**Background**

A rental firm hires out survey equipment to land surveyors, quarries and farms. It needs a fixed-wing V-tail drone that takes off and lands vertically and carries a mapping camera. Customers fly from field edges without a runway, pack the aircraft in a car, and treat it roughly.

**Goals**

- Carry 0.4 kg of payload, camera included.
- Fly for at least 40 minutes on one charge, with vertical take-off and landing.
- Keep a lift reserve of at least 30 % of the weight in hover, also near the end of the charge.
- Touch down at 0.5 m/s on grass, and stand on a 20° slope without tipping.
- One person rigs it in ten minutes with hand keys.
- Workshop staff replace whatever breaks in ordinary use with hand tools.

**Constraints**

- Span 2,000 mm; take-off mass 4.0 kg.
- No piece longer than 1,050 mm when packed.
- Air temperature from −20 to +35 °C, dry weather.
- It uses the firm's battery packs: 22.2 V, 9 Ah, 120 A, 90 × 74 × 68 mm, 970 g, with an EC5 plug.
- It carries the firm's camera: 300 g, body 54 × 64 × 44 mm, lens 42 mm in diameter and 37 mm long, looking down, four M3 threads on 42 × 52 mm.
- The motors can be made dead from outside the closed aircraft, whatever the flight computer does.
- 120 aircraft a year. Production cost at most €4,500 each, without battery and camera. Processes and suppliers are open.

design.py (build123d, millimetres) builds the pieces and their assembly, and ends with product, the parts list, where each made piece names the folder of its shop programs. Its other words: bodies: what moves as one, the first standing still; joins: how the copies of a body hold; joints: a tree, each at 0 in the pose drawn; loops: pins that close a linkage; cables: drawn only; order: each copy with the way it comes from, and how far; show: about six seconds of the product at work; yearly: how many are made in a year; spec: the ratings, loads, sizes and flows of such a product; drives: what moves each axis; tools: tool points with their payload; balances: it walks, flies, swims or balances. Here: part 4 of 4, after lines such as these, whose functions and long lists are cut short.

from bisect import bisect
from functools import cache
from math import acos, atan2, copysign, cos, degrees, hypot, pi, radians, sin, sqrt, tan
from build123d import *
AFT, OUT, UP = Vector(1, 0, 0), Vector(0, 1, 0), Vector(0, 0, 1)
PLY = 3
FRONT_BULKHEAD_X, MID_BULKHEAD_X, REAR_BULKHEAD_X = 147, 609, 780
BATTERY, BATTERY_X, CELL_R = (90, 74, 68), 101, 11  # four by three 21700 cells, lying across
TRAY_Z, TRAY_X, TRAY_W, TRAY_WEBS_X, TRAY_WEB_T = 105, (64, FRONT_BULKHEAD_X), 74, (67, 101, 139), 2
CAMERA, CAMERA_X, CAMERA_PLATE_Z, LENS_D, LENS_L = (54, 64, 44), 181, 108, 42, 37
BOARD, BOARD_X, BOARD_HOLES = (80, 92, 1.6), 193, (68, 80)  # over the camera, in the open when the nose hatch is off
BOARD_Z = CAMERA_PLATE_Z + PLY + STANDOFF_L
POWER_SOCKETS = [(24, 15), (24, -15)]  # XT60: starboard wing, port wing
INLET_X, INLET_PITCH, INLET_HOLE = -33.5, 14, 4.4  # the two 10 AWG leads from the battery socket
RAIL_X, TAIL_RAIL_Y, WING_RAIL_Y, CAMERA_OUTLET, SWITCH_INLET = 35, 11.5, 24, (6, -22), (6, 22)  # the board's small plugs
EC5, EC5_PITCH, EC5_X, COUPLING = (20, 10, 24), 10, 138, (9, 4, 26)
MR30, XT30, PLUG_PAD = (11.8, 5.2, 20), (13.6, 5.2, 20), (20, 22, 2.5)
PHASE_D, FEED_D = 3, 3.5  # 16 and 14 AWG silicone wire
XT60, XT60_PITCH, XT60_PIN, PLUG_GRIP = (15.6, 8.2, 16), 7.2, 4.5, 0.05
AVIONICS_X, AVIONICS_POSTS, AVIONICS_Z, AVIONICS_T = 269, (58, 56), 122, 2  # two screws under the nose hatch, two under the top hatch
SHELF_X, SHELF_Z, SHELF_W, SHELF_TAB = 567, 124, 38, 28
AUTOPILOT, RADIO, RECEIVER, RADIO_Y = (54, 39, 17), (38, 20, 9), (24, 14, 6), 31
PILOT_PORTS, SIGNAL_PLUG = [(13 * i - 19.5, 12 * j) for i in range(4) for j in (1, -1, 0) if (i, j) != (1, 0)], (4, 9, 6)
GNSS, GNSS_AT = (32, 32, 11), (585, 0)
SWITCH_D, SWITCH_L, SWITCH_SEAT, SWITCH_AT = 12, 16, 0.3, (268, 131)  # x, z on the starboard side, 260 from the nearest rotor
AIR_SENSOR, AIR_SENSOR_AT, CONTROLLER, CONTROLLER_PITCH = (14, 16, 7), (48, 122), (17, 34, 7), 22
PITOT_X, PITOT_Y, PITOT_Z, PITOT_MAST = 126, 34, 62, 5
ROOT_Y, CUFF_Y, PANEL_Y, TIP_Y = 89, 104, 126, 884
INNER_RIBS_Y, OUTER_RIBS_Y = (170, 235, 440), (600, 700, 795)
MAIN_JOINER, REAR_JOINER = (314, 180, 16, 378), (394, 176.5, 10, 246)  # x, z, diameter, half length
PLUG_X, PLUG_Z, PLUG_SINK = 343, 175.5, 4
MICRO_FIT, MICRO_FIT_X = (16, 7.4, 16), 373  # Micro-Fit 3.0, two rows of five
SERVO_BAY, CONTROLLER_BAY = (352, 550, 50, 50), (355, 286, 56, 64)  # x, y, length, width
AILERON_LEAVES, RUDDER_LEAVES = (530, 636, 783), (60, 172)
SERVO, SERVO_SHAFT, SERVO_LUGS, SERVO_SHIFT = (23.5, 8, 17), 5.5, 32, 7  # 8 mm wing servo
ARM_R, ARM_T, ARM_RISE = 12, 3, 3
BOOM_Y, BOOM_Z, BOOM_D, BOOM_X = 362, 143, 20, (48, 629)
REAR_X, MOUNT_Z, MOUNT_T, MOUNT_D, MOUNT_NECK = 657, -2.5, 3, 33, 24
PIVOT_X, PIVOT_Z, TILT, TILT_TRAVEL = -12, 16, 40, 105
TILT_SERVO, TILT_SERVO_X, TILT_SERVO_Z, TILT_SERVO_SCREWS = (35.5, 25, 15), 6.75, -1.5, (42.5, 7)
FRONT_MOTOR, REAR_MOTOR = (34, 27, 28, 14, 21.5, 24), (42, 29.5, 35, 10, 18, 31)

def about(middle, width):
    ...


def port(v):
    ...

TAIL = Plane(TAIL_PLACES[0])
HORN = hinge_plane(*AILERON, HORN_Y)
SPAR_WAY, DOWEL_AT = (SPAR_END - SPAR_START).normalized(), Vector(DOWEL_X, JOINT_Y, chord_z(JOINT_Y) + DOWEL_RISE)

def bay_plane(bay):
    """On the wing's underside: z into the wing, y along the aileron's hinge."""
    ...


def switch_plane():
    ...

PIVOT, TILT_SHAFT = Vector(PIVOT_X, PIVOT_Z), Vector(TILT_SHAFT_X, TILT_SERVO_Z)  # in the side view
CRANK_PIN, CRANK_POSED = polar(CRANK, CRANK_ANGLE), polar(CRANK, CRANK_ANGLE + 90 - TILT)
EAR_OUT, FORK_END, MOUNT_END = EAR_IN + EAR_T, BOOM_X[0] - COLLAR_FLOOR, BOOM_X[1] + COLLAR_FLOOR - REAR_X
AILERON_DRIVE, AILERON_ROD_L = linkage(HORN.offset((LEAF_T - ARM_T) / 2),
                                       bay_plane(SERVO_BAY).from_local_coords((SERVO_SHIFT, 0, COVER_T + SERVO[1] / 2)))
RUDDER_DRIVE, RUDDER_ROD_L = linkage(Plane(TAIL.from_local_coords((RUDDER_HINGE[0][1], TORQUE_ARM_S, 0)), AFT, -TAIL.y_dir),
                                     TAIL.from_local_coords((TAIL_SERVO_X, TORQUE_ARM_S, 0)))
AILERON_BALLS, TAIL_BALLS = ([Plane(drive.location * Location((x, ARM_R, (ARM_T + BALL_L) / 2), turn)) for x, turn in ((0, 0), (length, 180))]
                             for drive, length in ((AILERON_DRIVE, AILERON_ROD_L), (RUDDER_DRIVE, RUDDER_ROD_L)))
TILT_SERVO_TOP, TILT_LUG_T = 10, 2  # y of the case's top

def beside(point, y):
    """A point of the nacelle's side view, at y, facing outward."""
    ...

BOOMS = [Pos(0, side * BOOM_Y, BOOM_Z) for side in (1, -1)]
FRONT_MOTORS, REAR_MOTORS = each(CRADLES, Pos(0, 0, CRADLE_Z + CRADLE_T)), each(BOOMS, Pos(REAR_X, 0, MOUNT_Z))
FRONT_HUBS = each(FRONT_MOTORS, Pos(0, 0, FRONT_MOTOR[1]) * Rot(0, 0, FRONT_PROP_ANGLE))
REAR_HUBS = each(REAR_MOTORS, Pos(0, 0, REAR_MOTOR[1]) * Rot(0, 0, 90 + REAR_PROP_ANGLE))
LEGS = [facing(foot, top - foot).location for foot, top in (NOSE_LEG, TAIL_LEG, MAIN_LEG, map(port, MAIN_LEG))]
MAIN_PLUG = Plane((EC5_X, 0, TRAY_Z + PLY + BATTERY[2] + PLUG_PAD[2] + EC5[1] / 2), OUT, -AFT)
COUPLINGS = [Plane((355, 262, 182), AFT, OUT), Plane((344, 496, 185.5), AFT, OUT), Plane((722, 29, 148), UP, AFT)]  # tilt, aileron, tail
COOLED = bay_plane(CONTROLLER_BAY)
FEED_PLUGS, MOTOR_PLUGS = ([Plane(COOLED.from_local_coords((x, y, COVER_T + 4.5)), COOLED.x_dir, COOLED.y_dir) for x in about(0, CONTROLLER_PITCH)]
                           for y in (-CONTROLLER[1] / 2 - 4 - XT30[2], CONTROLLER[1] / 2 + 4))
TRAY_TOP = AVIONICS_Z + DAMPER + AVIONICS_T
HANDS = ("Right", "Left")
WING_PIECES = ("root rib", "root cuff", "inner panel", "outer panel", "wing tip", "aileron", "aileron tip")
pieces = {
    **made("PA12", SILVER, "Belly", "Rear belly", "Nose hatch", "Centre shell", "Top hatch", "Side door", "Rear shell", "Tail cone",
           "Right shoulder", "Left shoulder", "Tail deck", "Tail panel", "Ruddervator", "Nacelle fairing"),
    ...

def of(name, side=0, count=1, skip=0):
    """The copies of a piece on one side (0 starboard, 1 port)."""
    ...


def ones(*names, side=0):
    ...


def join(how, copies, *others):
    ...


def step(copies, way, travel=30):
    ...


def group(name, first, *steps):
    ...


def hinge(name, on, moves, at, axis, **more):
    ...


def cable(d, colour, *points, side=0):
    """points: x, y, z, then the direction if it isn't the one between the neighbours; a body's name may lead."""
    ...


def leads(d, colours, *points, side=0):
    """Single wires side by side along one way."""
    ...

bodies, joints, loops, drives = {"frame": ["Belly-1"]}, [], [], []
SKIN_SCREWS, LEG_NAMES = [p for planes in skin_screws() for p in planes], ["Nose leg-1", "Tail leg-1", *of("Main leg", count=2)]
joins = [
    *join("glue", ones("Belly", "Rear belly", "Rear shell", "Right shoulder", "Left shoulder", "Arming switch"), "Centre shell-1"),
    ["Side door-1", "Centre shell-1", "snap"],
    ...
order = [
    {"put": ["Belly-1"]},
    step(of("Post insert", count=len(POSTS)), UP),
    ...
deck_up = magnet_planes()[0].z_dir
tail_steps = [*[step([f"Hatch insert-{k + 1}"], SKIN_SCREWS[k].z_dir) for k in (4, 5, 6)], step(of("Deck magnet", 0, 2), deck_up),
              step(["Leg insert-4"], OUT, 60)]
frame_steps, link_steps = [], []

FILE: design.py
for side, hand in enumerate(HANDS):
    name, turn = hand.lower(), (port if side else Vector)
    root_rib, cuff, inner, outer, tip, aileron, aileron_tip = (f"{hand} {piece}-1" for piece in WING_PIECES)

    def my(*names, side=side):
        return ones(*names, side=side)

    (fork, cradle, boom, spar, fin, fin_rib, rudder), leaves = my(
        "Tilt fork", "Tilt cradle", "Boom", "Wing spar", "Tail panel", "Tail root rib", "Ruddervator"), len(AILERON_LEAVES)
    couplings = of("Servo coupling", side, len(COUPLINGS))
    wing_leaves, fin_leaves = of("Hinge leaf", side, leaves), of("Hinge leaf", side, len(RUDDER_LEAVES), 2 * leaves)
    servos, arms, bushes, pins, clamps, clamp_screws, clocks, outers, inners, pivots = (of(piece, side, 2) for piece in (
        "Servo", "Servo arm", "Link bush", "Link screw", "Collar clamp", "Clamp screw", "Clocking screw", "Tilt bearing outer",
        "Tilt bearing inner", "Pivot screw"))
    rod_ends, balls, ball_screws = of("Rod end", side, 4), of("Link ball", side, 4), of("Ball link screw", side, 3)
    ball_screws[1:1] = my("Horn screw")
    stacks = [[f"Front propeller {('CCW', 'CW')[side]}-1", *my("Lock washer", "Front spinner")],
              [f"Rear propeller {('CW', 'CCW')[side]}-1", *of("Lock washer", side, skip=2), *my("Rear spinner")]]
    shafts = [Plane(FRONT_HUBS[side]), Plane(REAR_HUBS[side])]

    # Tilt: the servo's arm, the link and the cradle's crank make a parallelogram.
    tilt, arm, link = f"{name} tilt", f"{name} tilt arm", f"{name} tilt link"
    at = [(BOOMS[side] * beside(p, y).location).position for p, y in (
        (PIVOT, 0), (TILT_SHAFT, TILT_SERVO_TOP), (TILT_SHAFT + CRANK_POSED, EAR_OUT + 1), (PIVOT + CRANK_POSED, EAR_OUT + 1))]
    bodies |= {tilt: [cradle, *my("Front motor stator"), *of("Front motor screw", side, 4), *pivots, *inners, bushes[1], pins[1]],
               arm: [*my("Tilt servo arm"), bushes[0], pins[0]], link: my("Tilt link")}
    joints += [hinge(tilt, "frame", tilt, at[0], OUT, range=[-TILT, TILT_TRAVEL - TILT]), hinge(arm, "frame", arm, at[1], OUT),
               hinge(link, arm, link, at[2], OUT)]
    loops.append({"between": [link, tilt], "at": list(at[3]), "axis": list(OUT)})
    drives.append({"joint": tilt, "by": my("Tilt servo", "Tilt servo arm"), "rated": 0.8, "peak": 2.2, "speed": 300})

    for end, on, stack, shaft, rpm in zip(("Front", "Rear"), (tilt, "frame"), stacks, shafts, (8500, 9300)):
        rotor = f"{name} {end.lower()} rotor"
        bodies[rotor] = [*my(f"{end} motor bell"), *stack]
        joints.append(hinge(rotor, on, rotor, shaft.offset(-15).origin, shaft.z_dir))
        drives.append({"joint": rotor, "by": my(f"{end} motor stator", f"{end} motor bell"), "rated": 0.3, "peak": 0.45, "speed": rpm * 6})

    # Control surfaces: the servo's arm, the pushrod and the horn make a parallelogram.
    for k, (what, drive, length, throw, wire, copies) in enumerate((
            ("aileron", AILERON_DRIVE, AILERON_ROD_L, 20, "Aileron pushrod", [aileron, aileron_tip, *my("Aileron horn", "Horn nut")]),
            ("ruddervator", RUDDER_DRIVE, RUDDER_ROD_L, 25, "Tail pushrod", my("Ruddervator", "Ruddervator shaft", "Torque arm", "Arm set screw")))):
        surface, arm, link = f"{name} {what}", f"{name} {what} arm", f"{name} {what} pushrod"
        axis, at = turn(drive.z_dir), [turn(drive.from_local_coords(p)) for p in ((length, 0), (0, 0, -ARM_RISE))]
        at += [turn(ball.origin) for ball in (AILERON_BALLS, TAIL_BALLS)[k]]
        near, far = 2 * k, 2 * k + 1
        bodies |= {surface: [*copies, balls[far], ball_screws[far]], arm: [arms[k], balls[near], ball_screws[near]],
                   link: [*my(wire), rod_ends[near], rod_ends[far]]}
        order.append(group(link, *my(wire), *[step([rod_ends[end], balls[end]], turn(drive.x_dir * way)) for end, way in ((near, -1), (far, 1))]))
        joints += [hinge(surface, "frame", surface, at[0], axis, range=[-throw, throw]), hinge(arm, "frame", arm, at[1], axis),
                   hinge(link, arm, link, at[2], axis)]
        loops.append({"between": [link, surface], "at": list(at[3]), "axis": list(axis)})
        drives.append({"joint": surface, "by": [servos[k], arms[k]], "rated": 0.2, "peak": 0.5, "speed": 500})

    joins += [
        [root_rib, cuff, "glue"], *join("glue", [cuff, outer, spar], inner), *join("glue", [tip, spar, *wing_leaves], outer),
        *join("glue", my("Panel dowel"), inner, outer), *join("glue", [*my("Aileron horn"), aileron_tip], aileron),
        *join("glue", my("Ruddervator shaft"), rudder),
        *join("glue", of("Motor controller", side, 2) + my("Cooling fins"), *my("Controller plate")),
        *join("glue", my("Root signal socket", "Lock sleeve"), f"{hand} shoulder-1"),
        [*my("Root plug", "Root socket"), "press"], [*my("Root signal plug", "Root signal socket"), "press"],
        [*my("Leg socket"), boom, "glue"], [*my("Leg insert", "Leg socket"), "press"],
        *join("glue", servos[:1], *my("Servo cover")), [servos[1], "Rear bulkhead-1", "glue"],
        *join("glue", my("Tail root rib", "Tail spar", "Tail rear spar"), fin, "Tail cone-1"), *join("glue", fin_leaves, fin),
        *join("press", of("Saddle insert", side, 4), inner), *join("press", my("Lock insert"), root_rib), *join("press", outers, fork),
        # The grommets are sprung into their holes
        [*my("Boom grommet"), boom, "press"], [*my("Fork grommet"), fork, "press"], [*my("Mount grommet", "Rear motor mount"), "press"],
        *join("glue", of("Boom saddle", side, 2), boom), [clamps[0], fork, "clamp"], [clamps[1], *my("Rear motor mount"), "clamp"],
        # These threads have medium locking compound and undo with a key
        *join("glue", [*pivots, pins[1]], cradle), [pins[0], *my("Tilt servo arm"), "glue"], [*my("Arm set screw", "Torque arm"), "glue"],
        *[[a, b, "glue"] for a, b in zip(clocks + clamp_screws, clamps * 2)], *join("glue", of("Servo screw", side, 2) + of("Pan screw", side, 2), fork),
        [*my("Stop screw"), fork, "glue"], *[[a, b, "glue"] for a, b in zip(of("Saddle screw", side, 4), of("Saddle insert", side, 4))],
        *[[a, b, "glue"] for a, b in zip(ball_screws + my("Leg screw"), [arms[0], *my("Horn nut"), arms[1], *my("Torque arm", "Leg insert")])],
        *[lock for end in ("Front", "Rear") for lock in join("glue", of(f"{end} motor screw", side, 4), *my(f"{end} motor stator"))],
    ]

    out, along, span, up = turn(OUT), turn(SPAR_WAY), turn(TAIL.y_dir), shafts[0].z_dir
    under = [turn(-bay_plane(bay).z_dir) for bay in (CONTROLLER_BAY, SERVO_BAY)]
    order += [
        group(f"{name} cradle", cradle, step(my("Front motor stator", "Front motor bell"), up), step(of("Front motor screw", side, 4), -up)),
        group(f"{name} nacelle", fork, step([outers[0], inners[0]], OUT), step([outers[1], inners[1]], -OUT),
              step(my("Tilt servo", "Tilt servo arm"), OUT), step(of("Servo screw", side, 2), OUT),
              step(my("Stop sleeve"), OUT), step(my("Stop screw"), OUT),
              step(bushes[:1], OUT), step(my("Tilt link"), OUT), step(pins[:1], OUT),
              step(my("Nacelle pan"), -UP), step(of("Pan screw", side, 2), -UP),
              step(my("Nacelle fairing"), UP, 40), step(of("Fairing screw", side, 3), -UP),
              step([f"@{name} cradle"], up), step(pivots[:1], OUT), step(pivots[1:], -OUT), step(bushes[1:], OUT), step(pins[1:], OUT),
              step(my("Fork grommet"), AFT), step(clamps[:1], AFT)),
        group(f"{name} lifter", *my("Rear motor mount"), step(my("Motor cup"), -UP), step(my("Rear motor stator", "Rear motor bell"), UP),
              step(of("Rear motor screw", side, 4), -UP), step(my("Mount grommet"), -AFT), step(clamps[1:], -AFT)),
        group(f"{name} boom", boom, step(my("Leg socket"), AFT, 220), step(my("Leg insert"), OUT),
              step([f"@{name} nacelle"], -AFT, 40), step([f"@{name} lifter"], AFT, 40), step(clocks, UP),
              step(clamp_screws, UP), step(my("Boom grommet"), UP)),
        group(f"{name} flap", aileron, step(my("Aileron horn"), turn(-HORN.x_dir)), step([aileron_tip], turn(HORN.z_dir))),
        group(f"{name} servo", *my("Servo cover"), step([servos[0], arms[0]], -under[1]),
              step([f"@{name} aileron pushrod"], turn(HORN.z_dir)), step(ball_screws[:1], turn(HORN.z_dir))),
        group(f"{name} controllers", *my("Controller plate"), step(of("Motor controller", side, 2), -under[0]),
              step(my("Cooling fins"), under[0])),
        group(f"{name} wing", inner, step(of("Saddle insert", side, 4), -UP), step([spar, *my("Panel dowel")], along, 290),
              step([outer], along, 420), step(wing_leaves, turn(HORN.x_dir)), step([f"@{name} flap"], turn(HORN.x_dir)),
              step(my("Aileron shaft"), turn(HORN.z_dir), 440), step([tip], along),
              step(couplings[:1], under[0]), {"put": couplings[1:2], "path": [list(out * 40), list(under[1] * 30)]},
              step([f"@{name} servo"], under[1]), step(of("Cover screw", 2 * side + 1, 4), under[1]),
              step(my("Horn screw"), turn(HORN.z_dir)), step(my("Horn nut"), turn(-HORN.z_dir)),
              step([cuff], -out), step([root_rib], -out), step(my("Lock insert"), -UP),
              *[{"put": of(plug, side, 2), "path": [list(turn(COOLED.y_dir) * way * 30), list(under[0] * 30)]}
                for plug, way in (("Feed coupling", 1), ("Motor coupling", -1))],
              step([f"@{name} controllers"], under[0]), step(my("Fin guard"), under[0]), step(of("Cover screw", 2 * side, 4), under[0]),
              step(of("Boom saddle", side, 2), -UP), step([f"@{name} boom"], -UP, 60), step(of("Saddle cap", side, 2), -UP),
              step(of("Saddle screw", side, 4), -UP, 45)),
        step(my("Root plug", "Root signal plug"), out),  # by hand, with the wing 40 short of home
        step([f"@{name} wing"], out, 320), step(my("Wing lock screw"), -UP), step(couplings[2:], AFT, 60),
        group(f"{name} fin", fin, step(fin_leaves, AFT), step([rudder], AFT, 60), step(my("Ruddervator pin"), -span, 310),
              step(my("Ruddervator shaft"), -span, 60), step(my("Tail spar", "Tail rear spar"), -span, 250), step([fin_rib], -span, 60)),
    ]
    tail_steps += [step(my("Shaft bush"), span, 45), step(my("Torque arm"), turn(TAIL.z_dir), 70), step([f"@{name} fin"], span, 60),
                   step(my("Arm set screw"), AFT, 60)]
    frame_steps += [step([servos[1], arms[1]], AFT), step([f"@{name} ruddervator pushrod"], AFT), step(ball_screws[2:3], -span)]
    link_steps.append(step(ball_screws[3:], -span, 50))
    order += [step([copy], shaft.z_dir) for stack, shaft in zip(stacks, shafts) for copy in stack]

RINGS = of("Large screw ring", count=2) + of("Small screw ring", count=5)
order += [
    group("deck", "Tail deck-1", step(of("Deck magnet", 1, 2), -deck_up)),
    group("servo frame", "Rear bulkhead-1", *frame_steps),
    group("tail", "Tail cone-1", *tail_steps, step(["@servo frame"], -AFT, 150), step(of("Bulkhead screw", count=4), -AFT, 40), *link_steps,
          step(["@deck"], deck_up)),
    step(["@tail"], AFT, 40),
    *[step([copy], -Plane(place).z_dir, 70) for k, place in enumerate(LEGS) for copy in (LEG_NAMES[k], f"Foot-{k + 1}")],
    step(of("Leg screw", count=2), OUT), step(of("Leg screw", count=2, skip=2), OUT, 60),
    step(["Battery-1"], UP, 100), {"put": of("Battery strap", count=2), "in_place": "tied"},
    step(["Plug pad-1"], UP), group("main plug", "Battery socket-1", step(["Battery plug-1"], -AFT)), step(["@main plug"], UP),
    step(["Nose hatch-1"], -AFT, 260), step(["Top hatch-1"], UP),
    *[step([copy], plane.z_dir) for k, plane in enumerate(SKIN_SCREWS) for copy in (RINGS[k], f"Hatch screw-{k + 1}")],
    step(["Side door-1"], -OUT),
]

# Rails: 22.2 V, 105 A peak (37 A in hover), from the battery (120 A, 22 milliohm) by its EC5 plug, through the board's shunt;
#   motor bus: through the board's MOSFET switch, then a 60 A fuse and an XT60 for each wing, 50 A peak;
#   two of 5 V 2 A, each from a fused regulator of its own: one to the autopilot, which feeds radios and sensors, one to the camera;
#   two of 7.4 V 5 A, each from a fused regulator, to one side's three servos, which draw 4.8 A if all stall; each servo has its own fuse.
# Motors: outputs 1 to 4; 26 A peak in front and 24 A behind, each by a 40 A controller in the wing, fed through the root's XT60 and
#   an XT30; three phases run from an MR30 through the boom. The controllers brake the rear rotors electrically. There are no encoders.
#   A front rotor gives 20 N at 8500 rpm on 19.4 V, and 18 N from a pack at landing charge; a rear one 24 N. Hover takes 12 and 10.5 N.
# Servos: signals from outputs 5 to 10, supply straight from the board. The root's ten signal poles carry signal and ground for each
#   controller, and signal, supply and return for each servo. The tail's leads run aft through the middle bulkhead. Each has a coupling.
# Stop: the arming switch in the starboard side opens the MOSFET switch, whatever the autopilot does, and its second pole tells the
#   autopilot. The radio's kill channel cuts outputs 1 to 4. The battery plug, under the nose hatch, isolates everything.
BOARD_TOP = BOARD_Z + BOARD[2]
PLUG_TOP, PORT_Z = BOARD_TOP + 1.5 * XT60[2], TRAY_TOP + AUTOPILOT[2] + SIGNAL_PLUG[2] / 2
POLES = list(zip(("red", "black"), about(0, XT60_PITCH)))
AIR_PORT, CAMERA_PORT, POWER_PORT, RADIO_PORT, RECEIVER_PORT, WING_PORT, _, SWITCH_PORT, TAIL_PORT, _, GNSS_PORT = range(len(PILOT_PORTS))


def pilot(k):
    """Where a lead leaves plug k of the autopilot."""
    return AVIONICS_X + PILOT_PORTS[k][0], PILOT_PORTS[k][1], PORT_Z, UP


def arch(k, x, y, z):
    """From plug k of the autopilot up, over and down to a point."""
    (x0, y0, *_), level = pilot(k), max(z, PORT_Z) + 4
    return (pilot(k), (x0, y0, level, UP), ((x + x0) / 2, (y + y0) / 2, level + hypot(x - x0, y - y0) / 2), (x, y, level, -UP), (x, y, z, -UP))


def outlet(x, y):
    """Where a lead leaves a small plug of the power board."""
    return (BOARD_X + x, y, BOARD_TOP, UP), (BOARD_X + x, y, BOARD_TOP + 9, UP)


def root_slack(x, lane, z):
    """From a root plug at x, in two bows that pay out 50 when the wing is drawn off."""
    return ((x, ROOT_Y + XT60[2] / 2, PLUG_Z, OUT), (364 + lane, 132, z, OUT), (331 + lane, INNER_RIBS_Y[0], z, OUT), (364 + lane, 204, z, OUT))


def tail_slack(y):
    """Behind the middle bulkhead, in three bows that pay out 80, so that the couplings come out of the rear shell with the tail."""
    return [(x, y, z, AFT) for x, z in ((638, 172), (666, 124), (694, 170))]


def into_feed(plug, across):
    """Through the second rib's window and down to a controller's coupling."""
    x, y, z = plug.origin + AFT * across
    return (x, INNER_RIBS_Y[1], z + 3.5, OUT - UP / 2), (x, y, z, OUT)


def ends(plug, length):
    """Both ends of the short leads between a coupling and its controller."""
    return [(*plug.offset(z).origin, plug.z_dir) for z in (0, length)]


(tilt_in, tilt_out), (aileron_in, aileron_out), (tail_in, tail_out) = ([p.offset(z).origin for z in (0, COUPLING[2])] for p in COUPLINGS)
camera_back, camera_side, inlet_x, plug_z = CAMERA_X + CAMERA[0] / 2, -CAMERA[1] / 2, BOARD_X + INLET_X, MAIN_PLUG.origin.Z
switch_back = switch_plane().offset(-SWITCH_L).origin
BATTERY_POLES = list(zip(("red", "black"), about(0, EC5_PITCH), about(0, INLET_PITCH)))
SERVO_CORES, PHASES = ("brown", "red", "orange"), ("black",) * 3
cables = [
    *[cable(5, colour, (BATTERY_X - 37, y, TRAY_Z + PLY + BATTERY[2], AFT + UP * 1.5), (EC5_X - 1.5 * EC5[2], y, plug_z, AFT))
      for colour, y, _ in BATTERY_POLES],
    *[cable(5, colour, (EC5_X, y, plug_z, AFT), (inlet_x, pad_y, BOARD_TOP, -UP)) for colour, y, pad_y in BATTERY_POLES],
    cable(3, "red", *arch(POWER_PORT, BOARD_X + RAIL_X, 0, BOARD_TOP)),
    *leads(1.3, ("black", "red"), *outlet(*CAMERA_OUTLET), (199, -38, 177, -OUT), (199, -51, 162, -UP), (199, camera_side, 144, OUT)),
    cable(2.5, "black", pilot(CAMERA_PORT), (241, -12, 159, -AFT), (224, -14, 151), (camera_back, -16, 144, -AFT)),
    cable(2.5, "white", *arch(RADIO_PORT, AVIONICS_X - 6, RADIO_Y, TRAY_TOP + RADIO[2])),
    cable(2.5, "white", *arch(RECEIVER_PORT, AVIONICS_X - 6, -RADIO_Y, TRAY_TOP + RECEIVER[2])),
    cable(2.5, "black", pilot(GNSS_PORT), (300, 0, 161, AFT), (440, 0, 130), (GNSS_AT[0] - GNSS[0] / 2, GNSS_AT[1], SHELF_Z + 8, AFT)),
    cable(2.5, "red", pilot(SWITCH_PORT), (282, 14, 168, OUT), (290, 40, 158), (284, 47, 138), (*(switch_back + AFT * 2), OUT - AFT)),
    *leads(1.3, ("black", "red"), *outlet(*SWITCH_INLET), (203, 38, 177, OUT), (216, 51, 160), (246, 47, 136), (*(switch_back - AFT * 2), OUT + AFT)),
    cable(2.5, "yellow", pilot(AIR_PORT), (244, 21, 160), (238, 42, 153), (215, 48, 148, -AFT), (164, 47, 156), (148, 45, 160, -AFT),
          (139, 46, 148, -UP), (FRONT_BULKHEAD_X - 5, AIR_SENSOR_AT[0], AIR_SENSOR_AT[1] + AIR_SENSOR[1] / 2, -UP)),
    cable(3, "white", (PITOT_X, PITOT_Y, PITOT_Z + 25, UP), (PITOT_X, 47, 109, UP),
          (FRONT_BULKHEAD_X - AIR_SENSOR[2], *AIR_SENSOR_AT, AFT)),
]
for side, sign in enumerate((1, -1)):
    x, y = POWER_SOCKETS[0]
    wing_servo = AILERON_DRIVE.from_local_coords((-12, 0, -ARM_RISE - SERVO[2]))
    tail_servo = RUDDER_DRIVE.from_local_coords((SERVO_SHAFT - SERVO[0], 0, -14))
    socket, boom_y = (ROOT_Y - XT60[2], PLUG_Z, OUT), sign * BOOM_Y
    cables += [
        *[cable(4, colour, (BOARD_X + x, y + pole, PLUG_TOP, UP), (232, y + pole, 200, AFT), (MAIN_JOINER[0], 36 - pole / 2, 194, AFT),
                (PLUG_X + pole, 60, PLUG_Z, OUT), (PLUG_X + pole, *socket), side=side) for colour, pole in POLES],
        cable(3, "white", pilot(WING_PORT), (290, 18, 165, AFT), (345, 24, 162, AFT), (MICRO_FIT_X + 3, 60, PLUG_Z, OUT), (MICRO_FIT_X + 3, *socket),
              side=side),
        cable(3.5, "red", *outlet(RAIL_X, WING_RAIL_Y), (242, 27, 183, AFT), (MAIN_JOINER[0], 38, 164, AFT), (345, 38, 164, AFT),
              (MICRO_FIT_X - 3, 62, PLUG_Z, OUT), (MICRO_FIT_X - 3, *socket), side=side),
        *[wire for plug, lane in zip(FEED_PLUGS, (0, 6)) for wire in (
            *[cable(FEED_D, colour, *root_slack(PLUG_X + pole, lane, 176.5 + pole / 2), *into_feed(plug, pole * 0.7), side=side)
              for colour, pole in POLES],
            cable(2, "white", *root_slack(MICRO_FIT_X - 4, 11, 175 + lane / 2), *into_feed(plug, 5.5), side=side),
            *leads(FEED_D, ("red", "black", "white"), *ends(plug.offset(XT30[2]), 4), side=side))],
        *[wire for plug in MOTOR_PLUGS for wire in leads(PHASE_D, PHASES, *ends(plug.offset(-4), 4), side=side)],
        *leads(1.3, SERVO_CORES, *root_slack(MICRO_FIT_X, 16, 178), (357, 240, 180, OUT - AFT / 3), (*tilt_in, OUT), side=side),
        *leads(1.3, SERVO_CORES, *root_slack(MICRO_FIT_X + 4, 16, 175), (376, 240, 180, OUT), (376, 290, 182, OUT), (338, 344, 182.5, OUT),
               (338, 378, 183, OUT), (*aileron_in, OUT), side=side),
        *leads(1.3, SERVO_CORES, (*aileron_out, OUT), (*wing_servo, OUT), side=side),
        *leads(1.3, SERVO_CORES[:2], *outlet(RAIL_X, TAIL_RAIL_Y), (238, 12, 179, AFT), (MAIN_JOINER[0], 9, 164), (530, 24, 134),
               (MID_BULKHEAD_X, 28, 148), *tail_slack(28), (*(tail_in - UP * 0.65), AFT), side=side),
        cable(1.3, "orange", pilot(TAIL_PORT), (298, 12, 160, AFT), (530, 24, 136), (MID_BULKHEAD_X, 28, 150),
              *tail_slack(30), (*(tail_in + UP * 1.3), AFT), side=side),
        *leads(1.3, SERVO_CORES, (*tail_out, AFT), (*tail_servo, AFT), side=side),
    ]
    out, motor = OUT * sign, Plane(FRONT_MOTORS[side])
    phases = [plug.offset(MR30[2]).origin for plug in MOTOR_PLUGS]

    def into_boom(x, way, y, z, sign=sign):
        return [(x, sign * (BOOM_Y - 14), 182, OUT * sign), (x, sign * BOOM_Y, 168, -UP), (x, sign * BOOM_Y, BOOM_Z + z + 12, -UP),
                (x + 12 * way, sign * BOOM_Y + y, BOOM_Z + z, AFT * way)]

    # The front motor's wires rise beside the cradle close to the tilt axis, and draw their few millimetres of slack from the boom.
    wire_y, wire_z = -FRONT_MOTOR[0] / 2, MOUNT_Z + PHASE_D / 2
    cables += [
        *leads(PHASE_D, PHASES, (phases[0].X, sign * phases[0].Y, phases[0].Z, out), *into_boom(360, -1, -1.5, -1),
               (BOOM_X[0] + 4, boom_y - 1.5, BOOM_Z, -AFT), (FORK_END, boom_y - 1.5, BOOM_Z, -AFT),
               (22, boom_y + wire_y, BOOM_Z + 0.5, -AFT), (3, boom_y + wire_y, BOOM_Z + 0.5, -AFT),
               (f"{HANDS[side].lower()} tilt", *motor.from_local_coords((0, wire_y, 2)), motor.z_dir)),
        *[cable(PHASE_D, "black", (phases[1].X + y, sign * phases[1].Y, phases[1].Z, out), *into_boom(374 + y, 1, y, wire_z),
                (BOOM_X[1] - 4, boom_y + y, BOOM_Z + wire_z, AFT), (REAR_X - REAR_MOTOR[0] / 2 + 1, boom_y + y, BOOM_Z + wire_z, AFT))
          for y in (-PHASE_D, 0, PHASE_D)],
        cable(2.2, "orange", (tilt_out.X, sign * tilt_out.Y, tilt_out.Z, out), *into_boom(367, -1, 2, -4.5),
              (BOOM_X[0] + 4, boom_y + 2, BOOM_Z - 2, -AFT), (FORK_END, boom_y + 2, BOOM_Z - 2, -AFT), (35, boom_y + 7, BOOM_Z + TILT_SERVO_Z),
              (TILT_SERVO_X + TILT_SERVO[0] / 2, boom_y + 8, BOOM_Z + TILT_SERVO_Z, -AFT)),
    ]


def flight(seconds, front, rear, tilt, yaw=0, roll=0, pitch=0, rudder=0):
    move = {}
    for name, sign in (("right", 1), ("left", -1)):
        move |= {f"{name} front rotor": 360 * front * sign, f"{name} rear rotor": -360 * rear * sign, f"{name} tilt": tilt - TILT + yaw * sign,
                 f"{name} aileron": roll, f"{name} ruddervator": rudder + pitch * sign}
    return {"move": move, "seconds": seconds, "steady": True}


product = {
    "name": "V-tail tilt-rotor VTOL drone",
    "yearly": 120,
    "pieces": pieces, "bodies": bodies, "joins": joins, "joints": joints, "loops": loops, "drives": drives, "cables": cables, "order": order,
    "tools": [{"on": "Camera plate-1", "at": [CAMERA_X, 0, CAMERA_PLATE_Z], "payload_kg": 0.4}],  # the camera is part of it
    "balances": True,
    "show": [flight(1, 2, 2, 90), flight(0.7, 4, 4, 90, yaw=15), flight(1, 7, 7, 45), flight(1, 10, 8, 0, pitch=20),
             flight(0.8, 12, 8, 0, roll=20, rudder=25), flight(0.8, 14, 8, 0, roll=-20, rudder=-25), flight(1, 17, 10, TILT)],
    "spec": {"size": [None, 2000, None], "volts": 22.2,
             "grams": 4000,
             "loads": [{"on": f"{end} motor stator-{k}", "newtons": 20, "way": list(UP)} for end in ("Front", "Rear") for k in (1, 2)]},  # a front rotor's full thrust
}
